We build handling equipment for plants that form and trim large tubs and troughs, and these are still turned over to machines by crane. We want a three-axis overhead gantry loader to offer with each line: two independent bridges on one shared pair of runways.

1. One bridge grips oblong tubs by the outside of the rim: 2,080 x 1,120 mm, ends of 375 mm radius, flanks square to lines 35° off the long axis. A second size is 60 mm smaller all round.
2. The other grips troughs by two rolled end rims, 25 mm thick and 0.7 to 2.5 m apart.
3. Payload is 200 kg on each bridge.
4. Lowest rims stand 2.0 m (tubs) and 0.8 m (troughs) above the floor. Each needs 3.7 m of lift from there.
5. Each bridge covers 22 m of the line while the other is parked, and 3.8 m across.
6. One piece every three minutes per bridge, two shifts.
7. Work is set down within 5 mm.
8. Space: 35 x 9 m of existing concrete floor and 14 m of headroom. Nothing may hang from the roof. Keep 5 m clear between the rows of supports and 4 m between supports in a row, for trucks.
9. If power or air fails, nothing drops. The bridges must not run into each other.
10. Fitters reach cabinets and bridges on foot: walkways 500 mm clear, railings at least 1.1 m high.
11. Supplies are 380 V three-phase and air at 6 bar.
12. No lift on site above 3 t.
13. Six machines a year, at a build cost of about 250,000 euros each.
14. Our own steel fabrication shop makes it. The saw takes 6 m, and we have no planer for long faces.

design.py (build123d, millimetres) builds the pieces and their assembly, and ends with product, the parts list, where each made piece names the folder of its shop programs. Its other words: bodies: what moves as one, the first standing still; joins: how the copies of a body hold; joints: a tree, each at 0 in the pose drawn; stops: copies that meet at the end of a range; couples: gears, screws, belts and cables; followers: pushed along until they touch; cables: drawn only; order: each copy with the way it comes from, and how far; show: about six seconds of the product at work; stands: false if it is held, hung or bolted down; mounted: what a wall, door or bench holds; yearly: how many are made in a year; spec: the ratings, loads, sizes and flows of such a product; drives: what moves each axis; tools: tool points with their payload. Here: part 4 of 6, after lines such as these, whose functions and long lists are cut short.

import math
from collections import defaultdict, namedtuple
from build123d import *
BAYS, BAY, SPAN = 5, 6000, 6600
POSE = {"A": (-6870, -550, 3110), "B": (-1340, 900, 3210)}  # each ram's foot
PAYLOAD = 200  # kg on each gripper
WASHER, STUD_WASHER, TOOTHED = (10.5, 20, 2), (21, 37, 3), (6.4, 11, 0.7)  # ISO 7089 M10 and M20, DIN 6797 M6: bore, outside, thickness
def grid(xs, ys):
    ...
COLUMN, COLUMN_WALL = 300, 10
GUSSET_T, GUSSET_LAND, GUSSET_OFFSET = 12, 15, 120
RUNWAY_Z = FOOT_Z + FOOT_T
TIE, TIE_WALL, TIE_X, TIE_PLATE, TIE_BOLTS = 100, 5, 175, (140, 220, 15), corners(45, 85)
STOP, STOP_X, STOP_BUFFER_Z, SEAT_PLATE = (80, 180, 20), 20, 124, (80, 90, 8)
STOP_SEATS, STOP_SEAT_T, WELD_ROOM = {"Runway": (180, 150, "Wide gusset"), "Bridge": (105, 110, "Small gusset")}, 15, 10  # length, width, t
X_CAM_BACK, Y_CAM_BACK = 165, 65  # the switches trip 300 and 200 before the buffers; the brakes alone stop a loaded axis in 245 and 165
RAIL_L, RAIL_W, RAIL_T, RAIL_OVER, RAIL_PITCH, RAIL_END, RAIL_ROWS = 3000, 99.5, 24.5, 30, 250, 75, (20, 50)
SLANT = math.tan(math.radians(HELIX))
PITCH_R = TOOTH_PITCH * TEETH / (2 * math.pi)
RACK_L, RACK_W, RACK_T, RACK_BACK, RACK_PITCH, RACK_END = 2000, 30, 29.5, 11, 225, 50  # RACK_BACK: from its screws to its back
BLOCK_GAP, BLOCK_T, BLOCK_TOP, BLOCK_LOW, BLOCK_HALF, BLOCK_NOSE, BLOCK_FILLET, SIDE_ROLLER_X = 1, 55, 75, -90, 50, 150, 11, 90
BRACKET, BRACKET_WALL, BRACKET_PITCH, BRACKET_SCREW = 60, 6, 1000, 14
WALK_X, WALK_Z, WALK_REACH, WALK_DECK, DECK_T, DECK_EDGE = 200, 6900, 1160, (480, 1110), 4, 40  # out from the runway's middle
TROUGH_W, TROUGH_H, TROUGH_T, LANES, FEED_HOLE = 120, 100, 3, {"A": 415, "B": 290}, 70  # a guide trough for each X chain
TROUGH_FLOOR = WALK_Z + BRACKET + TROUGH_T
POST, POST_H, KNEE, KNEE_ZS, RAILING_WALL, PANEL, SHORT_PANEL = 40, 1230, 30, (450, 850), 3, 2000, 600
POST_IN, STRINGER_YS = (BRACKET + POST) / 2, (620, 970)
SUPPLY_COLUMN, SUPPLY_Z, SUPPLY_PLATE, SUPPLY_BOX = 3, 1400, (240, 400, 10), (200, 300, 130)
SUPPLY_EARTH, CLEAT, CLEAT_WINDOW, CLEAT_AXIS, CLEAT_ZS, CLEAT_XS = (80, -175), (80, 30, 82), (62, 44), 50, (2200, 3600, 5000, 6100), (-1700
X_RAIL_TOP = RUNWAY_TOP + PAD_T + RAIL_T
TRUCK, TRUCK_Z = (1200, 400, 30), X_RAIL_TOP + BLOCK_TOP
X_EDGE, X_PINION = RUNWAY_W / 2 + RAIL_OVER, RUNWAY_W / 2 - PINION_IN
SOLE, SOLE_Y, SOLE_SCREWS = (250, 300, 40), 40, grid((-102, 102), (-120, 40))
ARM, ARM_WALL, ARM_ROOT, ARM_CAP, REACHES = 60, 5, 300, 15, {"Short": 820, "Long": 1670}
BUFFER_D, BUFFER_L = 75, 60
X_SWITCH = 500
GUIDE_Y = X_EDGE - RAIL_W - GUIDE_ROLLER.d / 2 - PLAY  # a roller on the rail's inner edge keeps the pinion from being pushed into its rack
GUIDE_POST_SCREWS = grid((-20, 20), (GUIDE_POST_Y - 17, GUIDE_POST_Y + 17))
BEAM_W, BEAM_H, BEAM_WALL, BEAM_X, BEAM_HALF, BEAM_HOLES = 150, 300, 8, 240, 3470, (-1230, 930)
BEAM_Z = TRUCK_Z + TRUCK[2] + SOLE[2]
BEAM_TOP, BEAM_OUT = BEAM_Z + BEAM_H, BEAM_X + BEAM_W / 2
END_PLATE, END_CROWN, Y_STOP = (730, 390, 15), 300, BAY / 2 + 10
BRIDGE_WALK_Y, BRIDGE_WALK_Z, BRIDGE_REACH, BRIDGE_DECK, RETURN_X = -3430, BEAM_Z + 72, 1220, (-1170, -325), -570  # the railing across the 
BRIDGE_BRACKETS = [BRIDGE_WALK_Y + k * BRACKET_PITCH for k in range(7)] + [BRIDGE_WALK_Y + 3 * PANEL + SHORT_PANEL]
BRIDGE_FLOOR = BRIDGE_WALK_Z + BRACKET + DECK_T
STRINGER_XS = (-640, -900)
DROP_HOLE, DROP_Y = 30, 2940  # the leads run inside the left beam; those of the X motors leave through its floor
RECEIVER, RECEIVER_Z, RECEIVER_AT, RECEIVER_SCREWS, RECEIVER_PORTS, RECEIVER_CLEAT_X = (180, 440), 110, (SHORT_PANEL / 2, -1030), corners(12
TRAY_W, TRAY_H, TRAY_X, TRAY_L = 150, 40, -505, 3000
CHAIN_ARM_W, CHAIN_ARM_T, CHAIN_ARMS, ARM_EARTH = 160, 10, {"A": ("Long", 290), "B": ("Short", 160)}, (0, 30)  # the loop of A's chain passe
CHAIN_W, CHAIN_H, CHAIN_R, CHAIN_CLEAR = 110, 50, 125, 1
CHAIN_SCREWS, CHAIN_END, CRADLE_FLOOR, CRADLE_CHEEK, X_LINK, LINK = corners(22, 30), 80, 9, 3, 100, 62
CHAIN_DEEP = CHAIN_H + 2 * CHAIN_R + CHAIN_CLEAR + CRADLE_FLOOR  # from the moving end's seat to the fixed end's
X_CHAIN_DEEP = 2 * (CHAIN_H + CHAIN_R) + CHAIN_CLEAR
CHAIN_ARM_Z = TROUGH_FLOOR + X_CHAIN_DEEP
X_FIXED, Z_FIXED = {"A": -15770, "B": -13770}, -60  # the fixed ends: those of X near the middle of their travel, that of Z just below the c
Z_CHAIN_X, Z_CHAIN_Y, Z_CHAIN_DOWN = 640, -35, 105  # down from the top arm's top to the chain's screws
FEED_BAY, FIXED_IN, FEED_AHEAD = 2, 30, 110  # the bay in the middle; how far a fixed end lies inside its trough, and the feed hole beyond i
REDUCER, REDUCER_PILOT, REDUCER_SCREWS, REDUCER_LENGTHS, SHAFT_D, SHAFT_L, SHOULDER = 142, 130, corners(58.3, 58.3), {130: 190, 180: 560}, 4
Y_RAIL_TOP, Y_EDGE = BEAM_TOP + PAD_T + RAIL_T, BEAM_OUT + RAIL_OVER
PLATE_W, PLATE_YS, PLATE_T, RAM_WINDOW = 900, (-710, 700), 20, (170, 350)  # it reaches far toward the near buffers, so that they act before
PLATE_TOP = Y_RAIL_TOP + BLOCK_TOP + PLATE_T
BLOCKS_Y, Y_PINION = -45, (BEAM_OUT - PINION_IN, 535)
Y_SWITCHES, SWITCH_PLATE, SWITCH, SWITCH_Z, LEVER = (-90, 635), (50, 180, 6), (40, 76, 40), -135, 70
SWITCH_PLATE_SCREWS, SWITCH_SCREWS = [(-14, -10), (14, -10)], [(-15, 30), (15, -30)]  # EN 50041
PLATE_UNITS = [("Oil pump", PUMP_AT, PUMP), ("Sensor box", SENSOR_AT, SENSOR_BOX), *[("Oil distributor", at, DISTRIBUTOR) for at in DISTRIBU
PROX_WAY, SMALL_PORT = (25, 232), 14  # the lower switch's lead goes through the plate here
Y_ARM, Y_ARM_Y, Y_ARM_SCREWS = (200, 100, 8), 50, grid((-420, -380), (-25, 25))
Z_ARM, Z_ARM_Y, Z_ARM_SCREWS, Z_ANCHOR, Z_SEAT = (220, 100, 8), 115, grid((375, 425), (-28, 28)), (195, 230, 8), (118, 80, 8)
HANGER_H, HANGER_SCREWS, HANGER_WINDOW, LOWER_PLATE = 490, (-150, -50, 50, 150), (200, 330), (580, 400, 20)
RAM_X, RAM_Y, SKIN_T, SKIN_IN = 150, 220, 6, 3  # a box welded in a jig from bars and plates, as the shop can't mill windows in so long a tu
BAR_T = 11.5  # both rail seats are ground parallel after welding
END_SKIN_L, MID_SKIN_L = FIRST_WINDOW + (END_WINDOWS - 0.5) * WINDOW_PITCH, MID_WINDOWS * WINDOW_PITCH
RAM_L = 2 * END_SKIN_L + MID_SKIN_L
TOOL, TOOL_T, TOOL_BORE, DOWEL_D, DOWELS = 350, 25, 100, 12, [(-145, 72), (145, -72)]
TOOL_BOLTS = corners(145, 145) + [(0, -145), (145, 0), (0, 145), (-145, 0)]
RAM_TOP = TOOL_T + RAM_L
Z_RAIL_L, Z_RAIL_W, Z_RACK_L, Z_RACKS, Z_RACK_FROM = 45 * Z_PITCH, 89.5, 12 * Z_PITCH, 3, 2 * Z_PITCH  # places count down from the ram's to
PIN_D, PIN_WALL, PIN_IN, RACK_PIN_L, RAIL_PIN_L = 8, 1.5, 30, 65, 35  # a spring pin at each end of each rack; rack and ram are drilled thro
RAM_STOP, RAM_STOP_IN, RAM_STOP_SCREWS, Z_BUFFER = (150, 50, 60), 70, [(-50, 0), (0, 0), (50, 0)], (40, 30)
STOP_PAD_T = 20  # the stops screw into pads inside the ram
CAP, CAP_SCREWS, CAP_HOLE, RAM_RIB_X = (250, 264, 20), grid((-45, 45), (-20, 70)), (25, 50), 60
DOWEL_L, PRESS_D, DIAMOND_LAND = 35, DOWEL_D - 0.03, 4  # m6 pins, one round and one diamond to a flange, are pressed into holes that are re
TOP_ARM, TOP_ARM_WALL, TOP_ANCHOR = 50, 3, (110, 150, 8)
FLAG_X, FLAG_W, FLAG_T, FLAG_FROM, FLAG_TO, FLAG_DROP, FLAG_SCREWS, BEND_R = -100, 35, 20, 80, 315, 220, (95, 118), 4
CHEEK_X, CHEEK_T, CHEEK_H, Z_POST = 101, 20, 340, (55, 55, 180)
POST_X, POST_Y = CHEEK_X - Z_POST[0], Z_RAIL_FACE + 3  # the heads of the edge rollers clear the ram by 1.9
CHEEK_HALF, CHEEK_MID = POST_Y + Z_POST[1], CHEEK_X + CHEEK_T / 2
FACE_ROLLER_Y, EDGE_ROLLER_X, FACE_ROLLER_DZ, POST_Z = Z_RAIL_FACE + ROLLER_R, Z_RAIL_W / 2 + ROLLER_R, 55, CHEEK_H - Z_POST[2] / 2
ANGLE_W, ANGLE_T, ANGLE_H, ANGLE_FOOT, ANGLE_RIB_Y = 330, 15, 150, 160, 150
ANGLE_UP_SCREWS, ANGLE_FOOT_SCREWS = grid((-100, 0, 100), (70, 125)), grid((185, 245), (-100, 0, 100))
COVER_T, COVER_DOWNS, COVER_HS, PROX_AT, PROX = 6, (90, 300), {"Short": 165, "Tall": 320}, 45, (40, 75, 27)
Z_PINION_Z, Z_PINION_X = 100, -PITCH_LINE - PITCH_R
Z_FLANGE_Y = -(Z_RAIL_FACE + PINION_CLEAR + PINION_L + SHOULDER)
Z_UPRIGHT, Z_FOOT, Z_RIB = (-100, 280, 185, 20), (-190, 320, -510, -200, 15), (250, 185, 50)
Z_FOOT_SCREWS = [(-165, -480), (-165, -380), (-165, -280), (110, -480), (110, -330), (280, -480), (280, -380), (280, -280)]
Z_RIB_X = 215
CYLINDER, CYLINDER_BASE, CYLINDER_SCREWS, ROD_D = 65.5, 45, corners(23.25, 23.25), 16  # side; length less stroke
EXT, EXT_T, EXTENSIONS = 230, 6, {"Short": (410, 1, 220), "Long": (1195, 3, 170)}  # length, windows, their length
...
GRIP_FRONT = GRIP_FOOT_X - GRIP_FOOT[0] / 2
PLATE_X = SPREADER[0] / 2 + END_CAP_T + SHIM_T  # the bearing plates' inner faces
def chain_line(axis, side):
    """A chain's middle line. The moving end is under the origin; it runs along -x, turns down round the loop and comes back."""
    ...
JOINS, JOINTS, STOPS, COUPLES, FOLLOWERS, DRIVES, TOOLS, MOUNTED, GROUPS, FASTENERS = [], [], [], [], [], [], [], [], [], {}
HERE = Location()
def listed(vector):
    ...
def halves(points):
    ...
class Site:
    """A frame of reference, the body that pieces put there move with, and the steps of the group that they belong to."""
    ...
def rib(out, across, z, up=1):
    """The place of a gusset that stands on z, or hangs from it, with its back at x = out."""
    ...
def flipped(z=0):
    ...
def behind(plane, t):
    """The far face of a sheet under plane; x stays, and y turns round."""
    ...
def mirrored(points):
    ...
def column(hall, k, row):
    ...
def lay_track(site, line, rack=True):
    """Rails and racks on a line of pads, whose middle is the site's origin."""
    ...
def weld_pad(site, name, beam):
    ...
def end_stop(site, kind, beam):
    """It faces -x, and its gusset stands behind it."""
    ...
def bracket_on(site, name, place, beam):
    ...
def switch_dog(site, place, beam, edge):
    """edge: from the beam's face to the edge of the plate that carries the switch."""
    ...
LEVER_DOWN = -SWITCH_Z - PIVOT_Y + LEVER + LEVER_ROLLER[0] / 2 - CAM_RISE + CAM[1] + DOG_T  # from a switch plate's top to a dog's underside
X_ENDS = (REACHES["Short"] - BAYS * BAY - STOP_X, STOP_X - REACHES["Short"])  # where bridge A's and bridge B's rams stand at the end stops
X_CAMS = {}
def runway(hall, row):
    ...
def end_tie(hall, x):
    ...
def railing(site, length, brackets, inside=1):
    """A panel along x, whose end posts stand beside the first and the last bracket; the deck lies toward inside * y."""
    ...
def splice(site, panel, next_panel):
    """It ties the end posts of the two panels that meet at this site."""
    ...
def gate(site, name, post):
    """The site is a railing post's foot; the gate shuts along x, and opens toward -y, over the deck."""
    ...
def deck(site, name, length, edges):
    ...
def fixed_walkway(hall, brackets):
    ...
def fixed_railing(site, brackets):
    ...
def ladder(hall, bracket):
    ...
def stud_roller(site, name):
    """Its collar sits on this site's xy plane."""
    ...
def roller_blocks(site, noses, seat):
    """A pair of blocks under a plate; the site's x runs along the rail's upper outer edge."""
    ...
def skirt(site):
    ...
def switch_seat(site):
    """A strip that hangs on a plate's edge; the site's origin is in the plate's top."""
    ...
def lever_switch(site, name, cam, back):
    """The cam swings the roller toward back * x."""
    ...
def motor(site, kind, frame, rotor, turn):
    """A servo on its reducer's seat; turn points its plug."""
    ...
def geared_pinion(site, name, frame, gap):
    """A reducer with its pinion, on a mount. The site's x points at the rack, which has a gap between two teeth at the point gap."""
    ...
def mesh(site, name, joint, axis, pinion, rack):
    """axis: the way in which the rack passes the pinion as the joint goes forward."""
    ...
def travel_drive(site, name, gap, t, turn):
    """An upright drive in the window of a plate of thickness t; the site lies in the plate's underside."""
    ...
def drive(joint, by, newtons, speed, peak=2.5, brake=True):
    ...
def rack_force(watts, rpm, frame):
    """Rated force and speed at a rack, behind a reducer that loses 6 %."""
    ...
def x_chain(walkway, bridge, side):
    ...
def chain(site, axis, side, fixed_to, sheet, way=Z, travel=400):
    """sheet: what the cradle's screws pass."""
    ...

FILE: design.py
# ---- Bridges
def truck(site, side, row, racks):
    """The site stands on the runway's middle, level with the rail's top; its y points outward."""
    weldment, name = site.aside(), f"{side} {'far' if row > 0 else 'near'}"
    bed, buffers = weldment.put("Truck plate", Pos(0, 0, BLOCK_TOP)), {}
    for way in (-1, 1):
        kind = "Long" if (way > 0) == (side == "A") else "Short"
        end = weldment.at(face((row * way * ARM_ROOT, 0, BLOCK_TOP - ARM / 2), row * way * X))
        arm = end.put(f"{kind} buffer arm", way=Z, travel=350, weld=bed)
        end.put("Buffer cap", Pos(0, 0, buffer_arm_length(kind)), weld=arm)
        buffers[way] = end.at(Pos(0, 0, buffer_arm_length(kind) + ARM_CAP))
    buffers = {way: seat.put("Buffer")[0] for way, seat in buffers.items()}
    place = weldment.at(Pos(0, X_PINION, BLOCK_TOP) * Rot(0, 0, 90))
    pinion, parts, case = travel_drive(place, name, (0, 0, 0), TRUCK[2], 180)
    guide = weldment.aside()
    guide.put("Guide block")
    stud_roller(guide.at(face((0, GUIDE_Y, BLOCK_GAP), -Z)), "Guide roller")
    weldment.fit(guide, way=-Z)
    weldment.screw(10, TRUCK[2] + 20, GUIDE_POST_SCREWS, top(BLOCK_TOP + TRUCK[2]))
    mesh(place, name, f"{side} travel", -X, pinion, racks[round(-POSE[side][0] / RACK_L)])
    site.fit(weldment, way=-Z, travel=500)
    for pair in zip(TRUCK_SOLE_SCREWS[::2], TRUCK_SOLE_SCREWS[1::2]):
        site.screw(16, 65, pair, top(BLOCK_TOP + TRUCK[2] + SOLE[2]), "Hex bolt")
        if row * pair[0][0] < -BEAM_OUT:  # these go in from the side, under the walkway
            site.by_way_of(Z * 68, -row * X * 450, -Z * 400)
    return buffers, parts, case


Y_ENDS = (BUFFER_L - Y_STOP - PLATE_YS[0], Y_STOP - BUFFER_L - PLATE_YS[1])  # where a ram stands at the buffers


def bridge_frame(site, side):
    weldment, pads, seats, stops = site.aside(), {}, [], {}
    beams = weldment.put("Bridge beam", *[face((x, -BAY / 2, BEAM_Z + BEAM_H / 2), Y, -X) for x in (-BEAM_X, BEAM_X)])
    stubs = {(way, row): weldment.put("Bridge stub", face((way * BEAM_X, row * BAY / 2, BEAM_Z + BEAM_H / 2), row * Y), way=row * Y, weld=[beam]) for way, beam in zip((-1, 1), beams) for row in (-1, 1)}
    for row, end in zip((-1, 1), weldment.around(180, 0)):
        far_end = end.put("Cable end plate" if row > 0 else "Bridge end plate", face((0, BEAM_HALF, BEAM_Z), Y, -X), way=Y, weld=stubs[-1, row] + stubs[1, row])
    weldment.put(f"{CHAIN_ARMS[side][0]} chain arm", Pos(0, BEAM_HALF + END_PLATE[2], CHAIN_ARM_Z), way=Y, weld=far_end)
    for way, beam in zip((-1, 1), beams):
        pads[way] = Pos(way * BEAM_OUT, 0, BEAM_TOP) * Rot(0, 0, 90 * way)
        weld_pad(weldment.at(pads[way]), "Rack pad" if way > 0 else "Rail pad", [beam])
        weldment.put("Cabinet foot", face((way * BEAM_X, CABINET_Y + CABINET_FOOT_Y, BEAM_TOP + CABINET_FOOT[1] / 2), -Y), weld=stubs[way, 1])
        for row in (-1, 1):
            weldment.put("Sole plate", Pos(way * BEAM_X, row * (SPAN / 2 + SOLE_Y), BEAM_Z - SOLE[2]) * Rot(0, 0, 90 - 90 * row), way=-Z, weld=stubs[way, row])
            seats.append((row, weldment.at(Pos(way * BEAM_X, row * Y_STOP, BEAM_TOP) * Rot(0, 0, 90 * row))))
            end_stop(seats[-1][1], "Bridge", stubs[way, row])
    dogs = (Y_ENDS[0] + Y_SWITCHES[0] + Y_CAM_BACK, Y_ENDS[1] + Y_SWITCHES[1] - Y_CAM_BACK)
    cams = [switch_dog(weldment, face((BEAM_OUT, y, PLATE_TOP - LEVER_DOWN), X), beams[1:], PLATE_W / 2 - BEAM_OUT) for y in dogs]
    brackets = [bracket_on(weldment, "Bridge bracket", face((-BEAM_OUT, y, BRIDGE_WALK_Z + BRACKET / 2), -X, -Y), stubs.get((-1, int(2 * y / BAY)), beams[:1])) for y in BRIDGE_BRACKETS]
    walk = weldment.at(Pos(0, 0, BRIDGE_WALK_Z))
    for k, y in enumerate(BRIDGE_BRACKETS[:-2]):
        walk.put("Stringer", *[face((x, y + BRACKET / 2, BRACKET - POST / 2), Y) for x in STRINGER_XS], weld=brackets[k:k + 2])
    fields = ((2, PANEL), (4, PANEL), (6, PANEL), (7, SHORT_PANEL))
    panels = [railing(walk.at(Pos(POST / 2 - BRIDGE_REACH, BRIDGE_BRACKETS[k]) * Rot(0, 0, -90)), length, brackets[k::-1]) for k, length in fields]
    railing(walk.at(Pos(RETURN_X - SHORT_PANEL, BRIDGE_WALK_Y - POST_IN)), SHORT_PANEL, brackets[:1] * 2)
    for y, *pair in zip(BRIDGE_BRACKETS[2::2], panels, panels[1:]):
        splice(walk.at(Pos(POST / 2 - BRIDGE_REACH, y) * Rot(0, 0, -90)), *pair)
    walk.put("Cable cleat", face((RECEIVER_CLEAT_X, BRIDGE_BRACKETS[-1] + BRACKET / 2, BRACKET / 2), Y, Z), way=Y, weld=brackets[-1:])
    weldment.press("Beam bush", far_end[0], face((-BEAM_X, BEAM_HALF + END_PLATE[2], BEAM_Z + BEAM_H / 2), Y), way=Y)
    weldment.press("Beam bush", beams[0], face((-BEAM_OUT, BEAM_HOLES[1], BEAM_Z + BEAM_H / 2), -X), way=-X)
    weldment.press("Drop bush", beams[0], *[face((-BEAM_X, y, BEAM_Z), -Z) for y in (-DROP_Y, DROP_Y)], way=-Z)

    decks = [deck(walk.at(Pos(0, BRIDGE_BRACKETS[k]) * Rot(0, 0, -90)), "Bridge deck" if length == PANEL else "Short deck", length, BRIDGE_DECK) for k, length in fields]
    tray = weldment.at(Pos(TRAY_X, BRIDGE_BRACKETS[1], BRIDGE_FLOOR) * Rot(0, 0, 90))
    for x, y in TRAY_SCREWS:
        tray.clinch(6, decks[x > BRACKET_PITCH], [(x, y)], flipped(-DECK_T))
    tray.put("Chain tray")
    tray.screw(6, 12, TRAY_SCREWS, top(TROUGH_T), "Button screw")
    receiver = weldment.at(Pos(0, BRIDGE_BRACKETS[-1], BRIDGE_WALK_Z + BRACKET) * Rot(0, 0, -90) * Pos(*RECEIVER_AT) * Rot(180, 0, 0))  # it hangs under the deck
    receiver.put("Air receiver")
    receiver.screw(6, 16, RECEIVER_SCREWS, flipped(-DECK_T), "Button screw")
    receiver.put("Nut M6", *[Pos(*point, 3) for point in RECEIVER_SCREWS])
    gate(walk.at(Pos(POST / 2 - BRIDGE_REACH, BRIDGE_BRACKETS[-1] - POST_IN)), f"{side} gate", panels[-1][0])
    racks = lay_track(weldment.at(pads[1]), BAY)
    lay_track(weldment.at(pads[-1]), BAY, rack=False)
    for row, seat in seats:
        stops[row] = seat.at(face((0, 0, STOP_SEAT_T + STOP_BUFFER_Z), -X)).put("Buffer")[0]
    return weldment, racks, stops, cams, receiver


def cabinet_door(site, side, shell):
    """The site lies in the face of the cabinet's lips, with y upward."""
    door, pivots = site.aside(body=f"{side} door"), [face((HINGE_X, z, HINGE_UP), Y) for z in HINGE_ZS]
    leaf = door.put("Cabinet door")[0]
    for pivot in pivots:
        hinge = door.step([door.copy("Hinge base", pivot, site.body), door.copy("Hinge leaf", pivot)])
        JOINS.extend([half, sheet, "weld"] for half, sheet in zip(hinge, (shell, leaf)))
    door.clinch(4, leaf, mirrored(shifted(STOP_BOX_SCREWS, y=STOP_BOX_Z)), flipped())
    stud = door.at(face((*DOOR_EARTH, 0), -Z, -X))
    stud.press("Earth stud", leaf, top(-CABINET_T), way=-Z, travel=20)
    stud.put("Earth lug", travel=20)
    stud.put("Toothed washer", top(LUG[2]), travel=20)
    stud.put("Nut M6", top(LUG[2] + TOOTHED[2]), travel=20)
    station = door.at(Pos(0, STOP_BOX_Z, CABINET_T))
    station.put("Stop station")
    station.screw(4, 12, STOP_BOX_SCREWS, top(6))
    lock = door.at(Pos(*LOCK_AT, CABINET_T))
    insert = lock.at(body=f"{side} lock")
    barrel = lock.step([lock.copy("Lock housing"), insert.copy("Lock insert")])
    lock.at(flipped(-CABINET_T)).put("Lock nut")
    insert.put("Lock cam", way=-Z)
    insert.screw(6, 8, [(0, 0)], flipped(-LOCK[1] - LOCK_CAM[2] - 0.1))
    site.fit(door, sideways=-X * 12)
    site.at(pivots[0]).hinge(door.body, -Z, range=[0, DOOR_SWING], after={insert.body: 90})
    STOPS.append({"joint": door.body, "at": DOOR_SWING, "between": [leaf, hinge[0]]})
    lock.hinge(insert.body, range=[0, 90], holds_by=barrel)
    return door, stud


def cabinet(site, side):
    """The site lies in the underside of the cabinet's floor. The empty box is screwed down, and then equipped."""
    box, floor, turn = site.aside(), CABINET_FLOOR[2], Rot(0, 0, -90)
    back, fan_side, ears = face((MOUNT_X, 0, floor), -X, -Y), face((0, CABINET[1] / 2, floor + FAN_Z), Y), shifted(ear_screws(RESISTOR), RESISTOR_X)
    bottom = box.put("Cabinet floor")
    shell = box.put("Cabinet shell", turn * Pos(0, 0, floor), weld=bottom)
    wall = box.put("Cabinet side", turn * Pos(0, 0, floor), weld=bottom + shell)
    box.at(turn).put("Mounting plate", back, travel=SHELL_H, weld=shell)
    box.at(turn).clinch(4, shell[0], FAN_SCREWS, behind(fan_side, CABINET_T))
    roof = box.at(turn * Pos(0, 0, CABINET[2]))
    roof.clinch(5, roof.put("Cabinet roof", top(-CABINET_T), weld=shell + wall)[0], ears, flipped(-CABINET_T))
    roof.put("Roof grommet", Pos(*ROOF_PORT), travel=10)
    roof.put("Brake resistor", Pos(RESISTOR_X))
    roof.screw(5, 8, ears, top(3))
    entry = box.at(face((0, ENTRY_Y, 0), -Z))
    entry.put("Entry frame")
    entry.screw(5, 25, ENTRY_SCREWS, top(ENTRY[2]))
    fan = box.at(turn).at(fan_side)
    fan.put("Filter fan")
    fan.screw(4, 30, FAN_SCREWS, top(FAN[1]))
    site.fit(box)
    site.screw(8, 16, CABINET_SCREWS, top(floor))

    panel = site.at(turn).at(back.offset(MOUNT_T))
    lug = panel.at(Pos(*PANEL_EARTH)).earth(8)
    for name, x, y in PANEL_PLACES:
        if name != "Spread drive" or side == "B":
            panel.put(name, Pos(x, y), travel=CABINET[0])
            panel.screw(5, 8, shifted(ear_screws(PANEL_UNITS[name]), x, y), top(3))
    board = panel.at(Pos(*BOARD_AT))
    board.put("Standoff", *[Pos(*point) for point in BOARD_SCREWS], travel=CABINET[0])
    board.put("Brake board", Pos(0, 0, STANDOFF), travel=CABINET[0])
    board.screw(3, 6, BOARD_SCREWS, top(STANDOFF + BOARD[2]))
    door, stud = cabinet_door(site.at(turn).at(face((-CABINET[0] / 2, 0, floor), -X, -Y)), side, shell[0])
    return {"panel": panel, "panel earth": lug, "door": door, "door earth": stud, "roof": roof}


def bridge(hall, side, racks):
    site = hall.at(Pos(POSE[side][0]), f"{side} travel")
    whole, y_racks, y_stops, y_cams, receiver = bridge_frame(site, side)
    rows = {row: Pos(0, row * SPAN / 2, X_RAIL_TOP) * Rot(0, 0, 90 - 90 * row) for row in (-1, 1)}
    trucks = {row: truck(whole.at(place), side, row, racks[row]) for row, place in rows.items()}
    earth = whole.at(Pos(ARM_EARTH[0], BEAM_HALF + END_PLATE[2] + ARM_EARTH[1], CHAIN_ARM_Z + CHAIN_ARM_T)).earth(10)
    in_cabinet = cabinet(whole.at(Pos(0, CABINET_Y, BEAM_TOP + CABINET_FOOT[1])), side)
    slew = 2 * math.pi * (SPAN / 2 + X_PINION + PITCH_R) / SLANT  # it is slewed a little as it comes down, so that both pinions follow the slant of the teeth
    site.fit(whole, travel=60, lead=round(slew), at=site.point(0, 0, 0))
    for row, place in rows.items():
        edge = site.at(place * Pos(0, X_EDGE))
        roller_blocks(edge, 1, TRUCK[2])
        skirt(edge)
    outward = {"A": -1, "B": 1}[side]
    outer, inner = (site.at(rows[1]).at(face((way * X_SWITCH, -TRUCK[1] / 2, BLOCK_TOP + TRUCK[2]), -Y)) for way in (outward, -outward))
    switches = {"limit": lever_switch(outer, f"{side} travel limit", X_CAMS[outward], -outward)}
    seat = switch_seat(inner)
    if side == "A":
        switches["range"] = seat
    seat.put({"A": "Range sensor", "B": "Reflector"}[side])
    seat.screw(5, 45, SWITCH_SCREWS, top(SWITCH[2]))
    for _, parts, _ in trucks.values():
        drive(f"{side} travel", parts, *rack_force(2000, 3000, 130))
    return {"site": site, "racks": y_racks, "stops": y_stops, "buffers": trucks[1][0], "motors": [trucks[-1][2], trucks[1][2]], "switches": switches, "cams": y_cams, "earth": earth, "receiver": receiver, **in_cabinet}


# ---- Carriages
def guide_housing(site, prox_x):
    """Two cheeks with their rollers, angle brackets, end covers and buffers, standing on a plate."""
    buffers = []
    for side in site.around(0, 180):
        cheek = side.aside()
        wall = cheek.put("Cheek plate", face((CHEEK_X, 0, 0), X))
        posts = [cheek.at(Pos(POST_X, way * POST_Y, POST_Z) * Rot(90 - 90 * way, 0, 0)) for way in (-1, 1)]
        for post in posts:
            post.put("Roller post", way=-X, weld=wall)
        for post in posts:
            for z in (-FACE_ROLLER_DZ, FACE_ROLLER_DZ):
                stud_roller(post.at(face((0, FACE_ROLLER_Y - POST_Y, z), -X)), "Cam follower")
            stud_roller(post.at(face((EDGE_ROLLER_X - POST_X, 0, 0), -Y)), "Side roller")
        angle, out = cheek.aside(), CHEEK_X + CHEEK_T
        foot = angle.put("Angle foot", Pos(out))
        upright = angle.put("Angle upright", face((out, 0, ANGLE_T), X), weld=foot)
        angle.put("Bracket rib", *[rib(out + ANGLE_T, y, ANGLE_T) for y in (-ANGLE_RIB_Y, ANGLE_RIB_Y)], way=X + Z, weld=foot + upright)
        cheek.fit(angle, way=X)
        cheek.screw(12, 30, ANGLE_UP_SCREWS, face((out + ANGLE_T, 0, 0), X))
        buffers += cheek.put("Ram buffer", Pos(CHEEK_MID, 0, CHEEK_H))
        side.fit(cheek)
        side.screw(12, 35, ANGLE_FOOT_SCREWS, top(ANGLE_T))
    for kind, side in zip(("Short", "Tall"), site.around(0, 180)):
        cover = side.at(face((0, -CHEEK_HALF, CHEEK_H), -Y))
        cover.put(f"{kind} end cover")
        cover.screw(8, 20, cover_screws(kind), top(COVER_T))
    sensor = cover.at(Pos(prox_x, -PROX_AT, COVER_T))
    sensor.put("Proximity switch")
    sensor.screw(5, 10, PROX_SCREWS, top(5))
    return buffers[0], sensor


def carriage(bridge, side):
    y = POSE[side][1]
    on_bridge = bridge["site"].at(Pos(0, y, PLATE_TOP))
    site = on_bridge.at(body=f"{side} traverse")
    deck_group = site.aside()
    bed = deck_group.put("Carriage plate", Pos(0, 0, -PLATE_T))[0]
    place = deck_group.at(Pos(*Y_PINION, -PLATE_T))
    pinion, parts, case = travel_drive(place, f"{side} traverse", (0, 0, 0), PLATE_T, 180)
    mesh(place, f"{side} traverse", f"{side} traverse", -Y, pinion, bridge["racks"][int((y + Y_PINION[1] + BAY / 2) // RACK_L)])
    drive(f"{side} traverse", parts, *rack_force(2000, 3000, 130))
    site.fit(deck_group, travel=200, sideways=-X * 8)
    for way in (-1, 1):
        edge = site.at(Pos(way * Y_EDGE, BLOCKS_Y, Y_RAIL_TOP - PLATE_TOP) * Rot(0, 0, -90 * way))
        roller_blocks(edge, -1, PLATE_T)
        if way < 0:
            skirt(edge)
    on_bridge.slide(f"{side} traverse", Y, [end - y for end in Y_ENDS], [[bed, bridge["stops"][row]] for row in (-1, 1)])

    hanger, low = site.aside(), -PLATE_T - HANGER_H
    seat = hanger.put("Lower plate", Pos(0, 0, low - LOWER_PLATE[2]))
    walls = [wall.put("Hanger wall", face((CHEEK_X, 0, low), X), weld=seat)[0] for wall in hanger.around(0, 180)]
    for end in hanger.around(0, 180):
        end.put("Hanger sheet", face((0, COVER_T + 5 - CHEEK_HALF, low), -Y), way=-Y, weld=seat + walls)
    site.fit(hanger, way=-Z, travel=HANGER_H + 20)
    site.screw(10, 40, PLATE_HANGER_SCREWS, kind="Countersunk screw")
    housings = [guide_housing(site, -FLAG_X), guide_housing(site.at(Pos(0, 0, low - LOWER_PLATE[2]) * Rot(0, 180, 0)), FLAG_X)]

    switches = [lever_switch(site.at(face((PLATE_W / 2, at, 0), X)), f"{side} {end} limit", cam, back) for at, end, cam, back in zip(Y_SWITCHES, ("near", "far"), bridge["cams"], (1, -1))]
    site.press("Plate bush", bed, Pos(*PROX_WAY), travel=PLATE_T + 5)
    for name, at, size in PLATE_UNITS:
        site.put(name, Pos(*at))
        site.screw(6, 16, shifted(ear_screws(size), *at), top(3))
    arm = site.at(Pos(0, Y_ARM_Y))
    arm.put("Y chain arm")
    arm.screw(8, 25, Y_ARM_SCREWS, top(Y_ARM[2]))
    y_chain = chain(arm.at(face((TRAY_X, 0, 0), X)), "Y", side, on_bridge.body, TROUGH_T + DECK_T, way=-Z, travel=2)
    arm = site.at(Pos(0, Z_ARM_Y))
    anchor = arm.aside()
    strip = anchor.put("Z chain arm")
    web = anchor.put("Z chain anchor", face((Z_ANCHOR_X - Z_ANCHOR[2] / 2, -Z_ARM[1] / 2, -Z_ANCHOR[1]), X), way=-Z, weld=strip)
    anchor.put("Z chain seat", face((Z_CHAIN_X, Z_CHAIN_Y - CHAIN_H / 2 + CHAIN_DEEP - Z_ARM_Y, Z_FIXED - CHAIN_END / 2), Y), way=X, weld=web)
    arm.fit(anchor, travel=300)
    arm.screw(8, 25, Z_ARM_SCREWS, top(Z_ARM[2]))
    return {"site": site, "housings": housings, "motor": case, "switches": switches, "chain": y_chain}


def lift_drive(site, side, rack):
    group, (x0, y0, t) = site.aside(), (Z_PINION_X, Z_FLANGE_Y, Z_UPRIGHT[3])
    foot = group.put("Z drive foot")
    upright = group.put("Z drive upright", face((x0, y0 + t, Z_PINION_Z), -Y), weld=foot)
    group.at(Rot(0, 0, -90)).put("Z drive rib", rib(-y0, Z_RIB_X - GUSSET_T, Z_FOOT[4]), way=X + Z, weld=foot + upright)
    axis = group.at(face((x0, y0, Z_PINION_Z), -Y))
    pinion = geared_pinion(axis, f"{side} lift", 180, (0, 0, POSE[side][2] + RAM_TOP - Z_RACK_FROM))
    mesh(axis, f"{side} lift", f"{side} lift", Z, pinion, rack)
    parts, case = motor(axis.at(Pos(0, 0, REDUCER_LENGTHS[180])), "Lift", 180, f"{side} lift rotor", 180)
    drive(f"{side} lift", parts, *rack_force(3000, 1500, 180), peak=0.8)  # the drive's current limit: what the reducer's output bearings bear
    site.fit(group, way=-Y, sideways=(Z * SLANT - Y) * (RACK_T + 2))  # along the slant of the teeth
    site.screw(12, 35, Z_FOOT_SCREWS, top(Z_FOOT[4]))
    return case


# ---- Rams
def ram_stops(site, z):
    stops = []
    for side in site.around(0, 180):
        seat = side.at(face((SKIN_X, 0, z), X))
        stops += seat.put("Ram stop")
        seat.screw(12, 80, RAM_STOP_SCREWS, top(RAM_STOP[2]))
    return stops


def limit_flag(site, z, up):
    seat = site.at(face((FLAG_X - up * FLAG_T / 2, 0, z), up * X))
    seat.put("Limit flag", way=X, travel=100)
    seat.screw(8, 50, grid(FLAG_SCREWS, [-FLAG_T / 2]), face((0, FLAG_W, 0), Y))


def extension(site, kind):
    length, box = EXTENSIONS[kind][0], site.aside()
    bottom = box.put("Extension flange", Pos(0, 0, -length))
    walls = [side.put(f"{kind} extension wall", face((EXT / 2 - EXT_T, -1.5, TOOL_T - length), X), way=X, weld=bottom)[0] for side in box.around(0, 90, 180, 270)]
    JOINS.extend([walls[k - 1], walls[k], "weld"] for k in range(4))
    for side, wall in zip(box.around(0, 90, 180, 270), walls) if kind == "Long" else []:
        side.put("Ram rib", *[rib(EXT / 2, y, TOOL_T - length) for y in (-EXT_RIB_Y, EXT_RIB_Y)], way=X + Z, weld=bottom + [wall])
    head = box.put("Extension flange", Pos(0, 0, -TOOL_T), weld=walls)
    for flange, z, way in ((head, 0, Z), (bottom, -length, -Z)):
        for name, (x, y) in zip(("Dowel", "Diamond pin"), DOWELS):
            box.press(name, flange[0], face((x, y, z), way, (x, y, 0)).offset(-DOWEL_L / 2), way=way, travel=DOWEL_L)
    site.fit(box, way=-Z)
    site.screw(16, 50, TOOL_BOLTS, flipped(-TOOL_T), "Hex bolt")
    return site.at(Pos(0, 0, -length))


def ram(carriage, side):
    z = POSE[side][2]
    on_carriage = carriage["site"].at(Pos(0, 0, z - PLATE_TOP))
    site = on_carriage.at(body=f"{side} lift")
    box = site.aside()
    foot = box.put("Ram foot")
    bars = [wall.put("Ram bar", face((0, RAM_Y / 2 - BAR_T, TOOL_T + RAM_L / 2), Y, Z), weld=foot)[0] for wall in box.around(0, 180)]
    head = box.put("Ram head", Pos(0, 0, RAM_TOP - CAP[2]), weld=bars)
    for wall in box.around(0, 180):
        inside = SKIN_X - SKIN_T
        wall.put("Stop pad", *[face((inside - STOP_PAD_T, 0, at), X) for at in (TOOL_T + RAM_STOP_IN, RAM_TOP - RAM_STOP_IN)], way=X, weld=bars)
        low = wall.put("Ram end skin", face((inside, 0, TOOL_T), X), way=X, weld=bars + foot)
        mid = wall.put("Ram mid skin", face((inside, 0, TOOL_T + END_SKIN_L), X), way=X, weld=bars + low)
        wall.put("Ram end skin", face((inside, 0, RAM_TOP), X, -Y), way=X, weld=bars + mid + head)
    for wall, bar in zip(box.around(90, 270), bars):
        wall.put("Ram rib", *[rib(RAM_Y / 2, x, TOOL_T) for x in (-RAM_RIB_X, RAM_RIB_X)], way=X + Z, weld=foot + [bar])
    for way, bar in zip((1, -1), bars):
        seat = box.at(face((0, way * RAM_Y / 2, RAM_TOP), way * Y, -Z))  # its x runs down the ram
        under_racks = [x for x in Z_SCREWS if way < 0 < x - Z_RACK_FROM < Z_RACKS * Z_RACK_L]
        seat.put("Z rail", Pos(Z_RAIL_L / 2))
        seat.screw(8, 35, grid([x for x in Z_SCREWS if x not in under_racks], [0]), top(RAIL_T), "Countersunk screw")
        if under_racks:
            racks = [seat.put("Z rack", Pos(x, 0, RAIL_T) * Rot(0, 0, 180), way=-Y)[0] for x in Z_RACK_MIDDLES]
            seat.screw(8, 65, grid(under_racks, [0]), top(RAIL_T + RACK_T))
        seat.press("Rack pin" if under_racks else "Rail pin", bar, *[Pos(down, 0, -BAR_T) for down in Z_PINS], travel=RACK_PIN_L + BAR_T)
    low_stop = ram_stops(box, TOOL_T + RAM_STOP_IN)[1]
    limit_flag(box, TOOL_T, 1)
    site.fit(box, way=-Z, travel=2300)
    high_stop = ram_stops(site, RAM_TOP - RAM_STOP_IN)[0]

    cap, arm_y, arm_top = site.aside(Pos(0, 0, RAM_TOP)), Z_CHAIN_Y - CHAIN_H / 2 - TOP_ANCHOR[2], CAP[2] + TOP_ARM
    lid = cap.put("Ram cap")
    arm = cap.put("Top arm", face((Z_CHAIN_X + CHAIN_W / 2, arm_y - TOP_ARM / 2, arm_top - TOP_ARM / 2), -X), weld=lid)
    cap.put("Top anchor", face((Z_CHAIN_X, arm_y, arm_top - TOP_ANCHOR[1]), Y, -X), way=Y, weld=arm)
    cap.press("Cap bush", lid[0], Pos(0, CAP_HOLE[0], CAP[2]), travel=CAP[2] + 5)
    site.fit(cap)
    site.screw(12, 40, CAP_SCREWS, top(RAM_TOP + CAP[2]))
    limit_flag(site, RAM_TOP, -1)
    z_chain = chain(site.at(face((Z_CHAIN_X, Z_CHAIN_Y - CHAIN_H / 2, RAM_TOP + arm_top - Z_CHAIN_DOWN), X, Z)), "Z", side, on_carriage.body, Z_SEAT[2], travel=150)
    case = lift_drive(carriage["site"], side, racks[int((z + RAM_TOP - PLATE_TOP - Z_PINION_Z) // Z_RACK_L)])

    reach = CHEEK_H + Z_BUFFER[1] + RAM_STOP[1] / 2 + RAM_STOP_IN
    ends = (PLATE_TOP + reach - RAM_TOP - z, PLATE_TOP - PLATE_T - HANGER_H - LOWER_PLATE[2] - reach - TOOL_T - z)
    on_carriage.slide(f"{side} lift", Z, ends, [[stop, housing[0]] for stop, housing in zip((high_stop, low_stop), carriage["housings"])])
    tool = extension(site, {"A": "Short", "B": "Long"}[side])
    return {"site": site, "tool": tool, "motor": case, "chain": z_chain}


# ---- Grippers
def air_cylinder(site, kind, name, stroke, pulls):
    """The site lies in the cylinder's front. Its check valve keeps the grip if a hose bursts or the air fails."""
    parts = site.step([site.copy(f"{kind} cylinder"), site.copy(f"{kind} rod", body=name)], way=-Z, travel=2 * stroke)
    site.at(face((CYLINDER / 2, 0, cylinder_ports(stroke, pulls)[0]), X)).put("Check valve", travel=10)
    site.slide(name, -Z if pulls else Z, (0, stroke), [parts[::-1]] * 2)
    drive(name, parts, 1050 if pulls else 1170, 2 * stroke, peak=1, brake=False)  # 50 mm bore at 6 bar


def free_side(kind, place):
    """The side of a spoke on which no other finger is in the way."""
    tip = (place * Pos(500, 0)).position
    return (1 if round(tip.X * tip.Y) >= 0 else -1) * (-1 if kind == "Diagonal" else 1)

def finger(spoke, kind, name, side):
    rim = spoke.at(Pos(SPOKES[kind][3]))
    slide = rim.at(Pos(FINGER_X + GRIP_STROKE / 2), name)
    rim.step([rim.copy("Finger rail", face((FINGER_X, 0, 0), -Z)), slide.copy("Finger carriage", flipped())], way=-Z)
    rim.screw(6, 16, shifted(FINGER_RAIL_SCREWS, FINGER_X), top(SPOKE_WALL))
    unit = rim.aside()
    unit.put("Cylinder foot", Pos(GRIP_FOOT_X))
    front = unit.at(face((GRIP_FRONT, 0, GRIP_Z), X, side * Y))
    air_cylinder(front, "Grip", name, GRIP_STROKE, pulls=True)
    front.screw(8, 55, CYLINDER_SCREWS, top(GRIP_FOOT[0]))
    rim.fit(unit, way=-Z)
    rim.screw(8, 25, shifted(GRIP_FOOT_SCREWS, GRIP_FOOT_X), top(SPOKE_WALL))
    weldment, blade = slide.aside(), face((FINGER_T / 2, 0, 0), Y, -X)
    weldment.put("Finger", blade, way=-Z, weld=weldment.put("Hanger top", top(-GUIDE_H - HANGER_TOP_T)))
    slide.fit(weldment, way=X, travel=150)
    for half in halves(GUIDE_SCREWS):
        slide.screw(8, 20, half, flipped(-GUIDE_H - HANGER_TOP_T), further=GRIP_FOOT[2])
    slide.screw(10, 35, [(0, 0)], face((FINGER_T / 2, 0, GRIP_Z), X))
    pad = slide.at(blade).at(face((FINGER_T, PAD_MIDDLE, 0), X, -Z))
    pad.put(*(("Arc jaw", Rot(90, 0, 0)) if kind == "Long" else ("Grip pad",)))
    pad.put("Compression limiter", *[Pos(*point, LIMITER[1]) for point in PAD_POINTS], travel=ARC_JAW[2])
    pad.screw(8, 25, PAD_POINTS, top(LIMITER[1] + LIMITER_FLANGE[1]), further=ARC_JAW[2])
    return front


FINGERS = [f"finger {k + 1}" for k in range(len(SPOKE_PLACES))]


def radial_gripper(site):
    star = site.aside()
    star.put("Hub", Pos(0, 0, -HUB_T))
    for kind, place in SPOKE_PLACES:
        arm = star.put(f"{kind} spoke", place)[0]
        if kind != "Diagonal":
            star.at(place).press("Spoke plug", arm, face((SPOKES[kind][1], 0, SPOKE_H / 2), X), way=X)
        star.at(place).screw(10, 25, spoke_hub_screws(kind), top(SPOKE_WALL))
    cylinders = [finger(star.at(place), kind, name, free_side(kind, place)) for (kind, place), name in zip(SPOKE_PLACES, FINGERS)]
    box = star.at(face((0, BOX_Y, SPOKE_H), X))
    tray = box.aside()
    bottom = tray.put("Box tray")
    tray.put("Box end", Pos(0, BOX_T, 2 - BOX[0] / 2), Pos(0, BOX_T, BOX[0] / 2 - 2 - BOX_T), way=Y, weld=bottom)
    tray.clinch(5, bottom[0], [(y, x) for x, y in ear_screws((VALVES[1], VALVES[0]))], face((0, 0, 0), -Y, Z))
    for way in (-1, 1):
        tray.clinch(5, bottom[0], grid(BOX_SCREWS, [0]), face((way * (TRAY_HALF - BOX_T), BOX_LIP - 10, 0), -way * X, Z))
    tray.put("Box grommet", Pos(0, BOX_T + BOX_PORT_Y, BOX[0] / 2 - 2), travel=10)
    box.fit(tray, way=Y)
    floor = star.at(Pos(0, BOX_Y, SPOKE_H + BOX_T))
    floor.screw(6, 10, BOX_FEET)
    valves = floor.at(Rot(0, 0, 90))
    valves.put("Valve terminal", travel=BOX[2])
    valves.screw(5, 8, ear_screws((VALVES[1], VALVES[0])), top(3))
    box.put("Box cover", way=Y, travel=BOX[2])
    for way in (-1, 1):
        box.screw(5, 8, grid(BOX_SCREWS, [0]), face((way * BOX[1] / 2, BOX_LIP - 10, 0), way * X, Z))
    site.fit(star, way=-Z)
    for side in site.around(0, 90, 180, 270):
        side.screw(16, 45, [TOOL_BOLTS[2], TOOL_BOLTS[5]], top(TOOL_T), "Hex bolt")
    TOOLS.append({"on": "Hub-1", "at": site.point(0, 0, -FINGER_L), "payload_kg": PAYLOAD})
    return cylinders


def clamp(site, name, ports):
    """It hangs under a slider; the site's x runs outward along the beam."""
    hanger = site.aside()
    head = hanger.put("Hanger top", Pos(0, 0, -HANGER_TOP_T))
    blade = hanger.put("Hanger blade", face((0, HANGER_BLADE[3] / 2, -HANGER_TOP_T), -Y), way=-Z, weld=head)
    fork = hanger.at(Pos(0, 0, -HANGER_TOP_T - HANGER_BLADE[2]))
    fork.put("Clamp fork", face((0, 0, 0), -Y), way=-Z, weld=blade)
    site.fit(hanger, way=-Z)
    site.screw(8, 90, GUIDE_SCREWS, flipped(-HANGER_TOP_T))
    for end in site.at(flipped(-HANGER_TOP_T - HANGER_BLADE[2] - FORK[2])).around(0, 180):
        end.put("Clamp toe")
        end.screw(8, 45, CLAMP_TOE_SCREWS, top(CLAMP_TOE[2]))
    leg = site.at(face((-FORK[0] / 2, 0, CLAMP_Z - HANGER_TOP_T - HANGER_BLADE[2]), X, ports))
    air_cylinder(leg, "Clamp", name, CLAMP_STROKE, pulls=False)
    leg.screw(6, 110, CYLINDER_SCREWS, flipped(-CYLINDER_BASE - CLAMP_STROKE))
    leg.at(body=name).put("Clamp pad", Pos(0, 0, FORK_LEG + 2), travel=CLAMP_PAD[1])
    return leg


def hose_chain(site, way):
    """The site is in a slider's middle, and the loop lies toward way * x."""
    side = face((0, -SLIDER[1] / 2, 0), -Y)
    site.put("Tow bracket", face(side.origin, -X, -Y), way=-Y)
    site.screw(5, 12, HOSE_SCREWS, side.offset(TOW_T))
    end = site.at(face((0, HOSE_Y, HOSE_Z - SCREW_Z), -way * Y, way * X))
    end.put("Hose chain", way=Y, travel=100)
    site.screw(4, 8, shifted(HOSE_SCREWS, y=HOSE_Z - SCREW_Z), side.offset(TOW_OUT))
    return end


def spreader(site):
    beam, names = site.aside(), {1: "spread", -1: "spread left"}
    middle = SPREADER_Z + SPREADER[2] / 2
    bar = beam.put("Spreader beam", face((0, 0, middle), X))
    webs = beam.put("Spreader web", *[face((0, y + WEB[2] / 2, -TOOL_T - WEB[1]), -Y) for y in (-WEB_Y, WEB_Y)], weld=bar)
    beam.put("Spreader flange", Pos(0, 0, -TOOL_T), weld=webs)
    beam.put("Guide seat", Pos(0, 0, SPREADER_Z - SEAT[1]), way=-Z, weld=bar)
    beam.put("Hose shelf", Pos(0, -(SPREADER[1] + SHELF[1]) / 2, SHELF_Z), way=-Y, weld=bar)
    halves = dict(zip((1, -1), beam.around(0, 180)))
    for half in halves.values():
        half.put("Spreader cap", face((SPREADER[0] / 2, 0, middle), X), way=X, weld=bar)
    valve = beam.at(Pos(CLAMP_VALVE_X, 0, SPREADER_Z + SPREADER[2]) * Rot(0, 0, 90))
    valve.put("Clamp valve", travel=100)
    valve.screw(5, 8, ear_screws(CLAMP_VALVE), top(3))
    stops = {}
    for way, half in halves.items():
        seat = half.at(flipped(SPREADER_Z - SEAT[1]))
        block = seat.step([seat.copy("Guide rail"), seat.copy("Guide carriage", Pos(SLIDER_X), names[way])])[1]
        covered = [x for x in GUIDE_HOLES if abs(x - SLIDER_X) < GUIDE_PITCH]
        seat.screw(6, 20, grid([x for x in GUIDE_HOLES if x not in covered], [0]), top(GUIDE[1] - 9))
        seat.screw(6, 20, grid(covered, [0]), top(GUIDE[1] - 9))
        seat.steps[-1]["aside"] = {block: seat.way(X * 2 * GUIDE_PITCH)}  # the carriage is pushed along, off these screws
        stops[way] = [[block, stop] for stop in seat.put("Slider stop", *[Pos(x) for x in SLIDER_STOPS])]
        seat.screw(6, 30, [point for x in SLIDER_STOPS for point in shifted(SLIDER_STOP_SCREWS, x)], top(SLIDER_STOP[2]))

    spindle = beam.aside(Pos(0, 0, SCREW_Z), "spindle")
    sliders = {way: half.at(face((SLIDER_X, 0, 0), -X, -Y), names[way]) for way, half in zip((1, -1), spindle.around(0, 180))}
    screw, *nuts = spindle.step([spindle.copy("Ball screw", Rot(180, 0, 0))] + [slider.copy("Ball nut", Pos(0, 0, SLIDER[0] / 2)) for slider in sliders.values()])
    for slider in sliders.values():
        slider.put("Slider", way=-Z, travel=550)
        slider.screw(6, 20, NUT_SCREWS, top(SLIDER[0] / 2 + BALL_NUT[3]))
    for half in spindle.around(0, 180):
        seat = half.at(face((PLATE_X, 0, 0), X))
        inner, _ = seat.step([seat.copy("Bearing inner ring"), seat.copy("Bearing outer ring", body=site.body)], travel=80)
        JOINS.append([screw, inner, "press"])
    beam.fit(spindle, way=-Z)
    legs = [clamp(halves[way].at(Pos(SLIDER_X, 0, SLIDER_TOP - SLIDER[2]), names[way]), f"clamp {k + 1}", -way * Y) for k, way in enumerate(names)]
    chains = [hose_chain(beam.at(Pos(way * SLIDER_X, 0, SCREW_Z), name), way) for way, name in names.items()]
    for half in halves.values():
        half.put("End shim", face((PLATE_X - SHIM_T, 0, middle), X), way=X)
        end = half.at(face((PLATE_X + BEARING_PLATE[2], 0, SCREW_Z), -X, -Y))
        end.put("Bearing plate", way=-Z, travel=80)
        end.screw(8, 35, shifted(END_SCREWS, y=END_SCREWS_UP), face((0, 0, 0), -Z, -X))
    gear = beam.at(face((-PLATE_X - BEARING_PLATE[2], 0, SCREW_Z), -X, -Y))
    neck = gear.at(face((0, BEVEL_NECK, BEVEL_AXIS), Y))
    gears = gear.step([gear.copy("Bevel reducer"), gear.copy("Bevel output", body="spindle"), neck.copy("Bevel input", body="spread rotor")], travel=70)
    gear.screw(6, 20, BEVEL_SCREWS, top(8))
    parts, case = motor(neck, "Spread", 60, "spread rotor", 90)
    site.fit(beam, way=-Z)
    site.screw(16, 50, TOOL_BOLTS, top(TOOL_T), "Hex bolt")

    ends = (GUIDE_FROM + GUIDE_BLOCK[0] / 2 - SLIDER_X, GUIDE_FROM + GUIDE_L - GUIDE_BLOCK[0] / 2 - SLIDER_X)
    for way, name in names.items():
        site.at(Pos(way * SLIDER_X, 0, SLIDER_TOP)).slide(name, way * X, ends, stops[way])
    gear.hinge("spindle")
    neck.hinge("spread rotor")
    COUPLES.extend([{"follows": "spindle", "drive": "spread", "ratio": 360 / SCREW_LEAD, "between": [screw, nuts[0]], "unit": True},
                    {"follows": "spread left", "drive": "spindle", "ratio": SCREW_LEAD / 360, "between": [nuts[1], screw], "unit": True},
                    {"follows": "spread rotor", "drive": "spindle", "ratio": BEVEL_RATIO, "between": [gears[2], gears[1]], "unit": True}])
    drive("spread", parts, 2000, 80)  # both sliders together: 1.27 N m x 3 on a lead of 10, less losses; faster, the long screw would whirl
    TOOLS.append({"on": "Spreader beam-1", "at": site.point(0, 0, SLIDER_TOP - SLIDER[2] - HANGER_BLADE[2] + CLAMP_Z), "payload_kg": PAYLOAD})
    return legs, chains, case


# ---- The whole machine
hall = Site(HERE, "frame", [])
for row in (-1, 1):
    for k in range(BAYS + 1):
        column(hall, k, row)
RUNWAYS = {row: runway(hall, row) for row in (-1, 1)}
for x in (TIE_X, -BAYS * BAY - TIE_X):
    end_tie(hall, x)
BRIDGES = {side: bridge(hall, side, {row: racks for row, (racks, _, _) in RUNWAYS.items()}) for side in POSE}
WALKWAY = fixed_walkway(hall, RUNWAYS[1][2])
X_CHAINS = {side: x_chain(WALKWAY, BRIDGES[side]["site"], side) for side in "BA"}
fixed_railing(WALKWAY, RUNWAYS[1][2])
ladder(hall, RUNWAYS[1][2][WALK_X])
CARRIAGES = {side: carriage(BRIDGES[side], side) for side in POSE}
RAMS = {side: ram(CARRIAGES[side], side) for side in POSE}
CYLINDERS = radial_gripper(RAMS["A"]["tool"])
CLAMPS, HOSE_CHAINS, SPREAD_MOTOR = spreader(RAMS["B"]["tool"])

# Each bridge can run until its buffer meets the end stop or the other bridge's buffer. The tools reach 2960 together,
# and need 3240 when the rams swing, so the buffers meet first, at 3340. The range sensor stops both bridges when the rams come within 5000.
APART = 2 * REACHES["Long"]
A_END, B_END = X_ENDS[0] - POSE["A"][0], X_ENDS[1] - POSE["B"][0]
GAP = POSE["B"][0] - POSE["A"][0] - APART
MEET = [BRIDGES["A"]["buffers"][1], BRIDGES["B"]["buffers"][-1]]
hall.at(Pos(POSE["A"][0], 0, X_RAIL_TOP)).slide("A travel", X, (A_END, GAP + B_END), [[BRIDGES["A"]["buffers"][-1], RUNWAYS[1][1][1]], MEET], after={"B travel": B_END})
hall.at(Pos(POSE["B"][0], 0, X_RAIL_TOP)).slide("B travel", X, (A_END - GAP, B_END), [MEET[::-1], [BRIDGES["B"]["buffers"][1], RUNWAYS[1][1][0]]], after={"A travel": A_END})


CABLES, AIR_HOSE = [], 12
SHEATH, HOSE, WIRE, EARTH, OIL = "black rubber", "black plastic", "grey plastic", "green plastic", "copper"
Y_LANES = {"Y motor": -30, "trunk": -14, "valve": -4, "lead": 6, "air": 19, "Z motor": 35}  # across the Y chain
X_LANES = {"supply": -20, "bus": -5, "stop": 6, "air": 19}
OVER_END, ON_DECK, ON_PLATE = BEAM_Z + END_PLATE[1] + 25, BRIDGE_FLOOR + TROUGH_T + 9, 9  # heights at which cables run


def cable(d, finish, *legs):
    """Each leg is a site and corners in it; the corners are rounded to a little over three diameters."""
    knots = [(site.body, Vector(site.point(*point))) for site, *points in legs for point in points]
    ways = [(b - a).normalized() for (_, a), (_, b) in zip(knots, knots[1:])]
    through = [(*knots[0], ways[0])]
    for (_, a), (body, b), (_, c), coming, going in zip(knots, knots[1:], knots[2:], ways, ways[1:]):
        cut = min(3.3 * d * math.tan(math.radians(coming.get_angle(going)) / 2), 0.49 * (b - a).length, 0.49 * (c - b).length)
        through += [(body, b - coming * cut, coming), (body, b + going * cut, going)] if cut > 1 else [(body, b, going)]
    CABLES.append({"d": d, "finish": finish, "through": [[body, listed(point), listed(way)] for body, point, way in through + [(*knots[-1], ways[-1])]]})


def in_chain(site, axis, side, across):
    """From a chain's fixed end to its moving end."""
    line = chain_line(axis, side)[::-1]
    if axis == "X":
        (end, level), (loop, _), low = *line[:2], CHAIN_H / 2 - X_CHAIN_DEEP
        line[:1] = [(end, low), (loop + 2 * X_LINK, low), (loop + X_LINK / 2, level)]
    return site, *[(x, y, across) for x, y in line]


def into_plug(case, frame):
    return case, tuple(servo_plug(frame) + X * 110), tuple(servo_plug(frame))


def into_lug(site):
    return site, (0, LUG[1] + 40, LUG[0] / 4), (0, LUG[1], LUG[0] / 4)


def into_switch(seat):
    return seat, (0, SWITCH[1] / 2, SWITCH[2] / 2)


def terminal(k, upper=False, aside=0):
    """On the step of the k-th unit of the mounting plate."""
    name, x, y = PANEL_PLACES[k]
    _, h, d = PANEL_UNITS[name]
    return x + aside, y + (h / 2 - 6) * (1 if upper else -1), d - 20


def board_terminal(x, y):
    return BOARD_AT[0] + x, BOARD_AT[1] + y, STANDOFF + BOARD[2] + 12


def off_panel(panel, start, depth):
    return panel, start, (*start[:2], depth)


def patch(panel, d, a, b, depth):
    cable(d, WIRE, off_panel(panel, a, depth), *reverse(off_panel(panel, b, depth)))


def entry(name, z):
    return ENTRY_XS[name], CABINET_Y + ENTRY_Y, z


def out_of_cabinet(bridge, start, name, down):
    """From a terminal through its own hole of the entry frame, to the height down."""
    depth = 340
    return (*off_panel(bridge["panel"], start, depth), (start[0], max(start[1] - 140, 60), depth + 40)), (bridge["site"], entry(name, BEAM_TOP + CABINET_FOOT[1] + 70), entry(name, down))


def reverse(*legs):
    return [(site, *points[::-1]) for site, *points in legs[::-1]]


def feed(side, name, out, up):
    """From the supply box up the column, under the runway and through the X chain; then out of its moving end, and up."""
    level, across = {"A": 11, "B": -11}[side], X_LANES[name]
    x, y, hole = COLUMN / 2 + CLEAT_AXIS + level - SUPPLY_COLUMN * BAY, SPAN / 2 + across, X_FIXED[side] - FEED_AHEAD
    lane, low = SPAN / 2 + LANES[side] + across, RUNWAY_Z - CLEAT_AXIS - level
    swerve = hole - 150 - across / 2
    ground = (hall, (x, y, SUPPLY_Z + SUPPLY_BOX[1] / 2), (x, y, low), (swerve - LANES[side], y, low), (swerve, lane, low), (hole, lane, low), (hole, lane, TROUGH_FLOOR + CHAIN_H / 2))
    return ground, in_chain(X_CHAINS[side], "X", side, across), (BRIDGES[side]["site"], (out, lane, CHAIN_ARM_Z - CHAIN_H / 2), (out, lane, up))


def plate_lane(name):
    return 365 - Y_LANES[name]


def in_beam(name, y, above=0):
    """A lead's place in the bundle that runs inside the left beam."""
    across, up = {"air": (10, 20), "near motor": (-9, -20), "far motor": (9, -20)}.get(name) or (0.8 * Y_LANES[name], 0)
    return across - BEAM_X, y, BEAM_Z + BEAM_H / 2 + up + above


def into_beam(bridge, start, name):
    y = CABINET_Y + ENTRY_Y
    return *out_of_cabinet(bridge, start, name, OVER_END), (bridge["site"], in_beam(name, y, 110), in_beam(name, y))


def along_bridge(side, name):
    """Out of the beam's web into the tray, through the Y chain and onto the carriage plate."""
    x, (inside, _, z) = TRAY_X + Y_LANES[name], in_beam(name, 0)
    y = BEAM_HOLES[1] - BEAM_X - inside
    return ((BRIDGES[side]["site"], (inside, y, z), (x, y, z), (x, 150, ON_DECK)), in_chain(CARRIAGES[side]["chain"], "Y", side, Y_LANES[name]),
            (CARRIAGES[side]["site"], (x, 130, -CHAIN_H / 2), (x, 220, ON_PLATE), (x, plate_lane(name), ON_PLATE)))


def to_carriage(side, start, name):
    return *into_beam(BRIDGES[side], start, name), *along_bridge(side, name)


def from_receiver(bridge, k):
    """From a port under the deck's last bracket, up through the cleat and along the beam's stub."""
    across, out = RECEIVER_PORTS[k], -RECEIVER[1] / 2 - 20
    x, y, z = -BEAM_OUT - 100 + across, BRIDGE_BRACKETS[-1] + BRACKET / 2 + CLEAT_AXIS, BRIDGE_WALK_Z + BRACKET / 2 + 0.6 * across
    return ((bridge["receiver"], (out, across, RECEIVER_Z)),
            (bridge["site"], (RECEIVER_AT[1] - across, y, BRIDGE_WALK_Z + BRACKET - RECEIVER_Z), (RECEIVER_CLEAT_X - 30, y, z), (x, y, z), (x, CABINET_Y + ENTRY_Y - across, z)))


def to_tool(side, name, across, window):
    """Across the carriage, through the Z chain and down inside the ram, to the height of a window in the extension."""
    x, back, high = Z_CHAIN_X + across, Z_CHAIN_Y + 2 * CHAIN_R, RAM_TOP + 78 + across
    return ((CARRIAGES[side]["site"], (x, plate_lane(name), ON_PLATE), (x, back, ON_PLATE)), in_chain(RAMS[side]["chain"], "Z", side, across),
            (RAMS[side]["site"], (x, Z_CHAIN_Y, high), (0, CAP_HOLE[0] + across, high), (0, CAP_HOLE[0] + across, 200), (0, across, 50), (0, across, window)))


def wire_cabinet(side):
    bridge = BRIDGES[side]
    panel, relay, front = bridge["panel"], len(PANEL_PLACES) - 1, MOUNT_X - MOUNT_T + CABINET[0] / 2

    def to_door(start, slack):
        """It hangs in a loop beside the hinges."""
        x = HINGE_X + 50
        return (*off_panel(panel, start, front - 130), (x, 480, front - 50), (x, 480 - slack, front - 50)), (bridge["door"], (DOOR_EARTH[0], 480 - slack, -20))

    for name, out, up, end in (("supply", -130, 175, terminal(5)), ("bus", -110, 200, terminal(3, True, 25)), ("stop", -95, 225, terminal(relay, True, -16))):
        cable(LEADS[name], SHEATH, *feed(side, name, out, CHAIN_ARM_Z + up), *reverse(*out_of_cabinet(bridge, end, name, CHAIN_ARM_Z + up)))
    for a, b in ((terminal(5, True), terminal(6, True)), (terminal(6), terminal(7)), (terminal(7, True), terminal(3, True, -25)), (terminal(5, True, 15), terminal(8, True))):
        patch(panel, 8, a, b, 270)
    for k in range(4 if side == "B" else 3):
        patch(panel, 8, terminal(k, True, -10), terminal(k + 1, True, -10), 250)  # mains and earth
        patch(panel, 8, terminal(k, True), terminal(k + 1, True), 262)  # DC link
        patch(panel, 5, terminal(k, True, 12), terminal(k + 1, True, 12), 235)  # bus, 24 V, quick stop and safe torque off
    for k, x in enumerate(BRAKE_XS):
        patch(panel, 5, board_terminal(x, BOARD_ROW), terminal(k, aside=-25), 230 + 6 * k)
    patch(panel, 5, terminal(8, aside=18), terminal(0, True, -30), 290)
    for a, b in ((terminal(8), terminal(6, aside=15)), (terminal(6, True, 15), terminal(7, True, 15)), (terminal(7, aside=15), board_terminal(BRAKE_XS[3], -BOARD_ROW))):
        patch(panel, 6, a, b, 150)  # the brakes' 24 V, through the fourth poles
    for aside, other in ((-8, terminal(8, aside=9)), (0, terminal(3, True, 12)), (8, terminal(7, aside=-15)), (16, terminal(6, aside=-15))):
        patch(panel, 5, terminal(relay, True, aside), other, 280)  # its 24 V; the drives' stop inputs; each contactor's coil and mirror contact
    cable(7, WIRE, *to_door(terminal(relay), 200), (bridge["door"], (DOOR_EARTH[0], STOP_BOX_Z, -40), (0, STOP_BOX_Z, -50), (0, STOP_BOX_Z, CABINET_T)))
    cable(4, WIRE, (*off_panel(panel, terminal(8, aside=-18), MOUNT_X), (0, FAN_Z, MOUNT_X), (-CABINET[1] / 2, FAN_Z, MOUNT_X)))
    cable(8, WIRE, off_panel(panel, terminal(3, True, 38), 260), (bridge["roof"], (*ROOF_PORT, -70), (*ROOF_PORT, 55), (RESISTOR_X, -RESISTOR[1] / 2, 55)))

    # The supply cable's earth core goes to the earth terminal, and from there to the drives, the mounting plate, the door and the bridge.
    cable(LEADS["earth"], EARTH, (bridge["site"], entry("supply", BEAM_TOP + CABINET_FOOT[1] + 20)), *reverse(off_panel(panel, terminal(9, aside=10), 310)))
    cable(LEADS["earth"], EARTH, off_panel(panel, terminal(9, True, 8), 305), *reverse(off_panel(panel, terminal(0, True, 30), 305)))
    cable(LEADS["earth"], EARTH, off_panel(panel, terminal(9), 80), into_lug(bridge["panel earth"]))
    cable(LEADS["earth"], EARTH, *to_door(terminal(9, True, -8), 150), into_lug(bridge["door earth"]))
    cable(LEADS["earth"], EARTH, *out_of_cabinet(bridge, terminal(9, aside=-10), "earth", CHAIN_ARM_Z + 40), into_lug(bridge["earth"]))
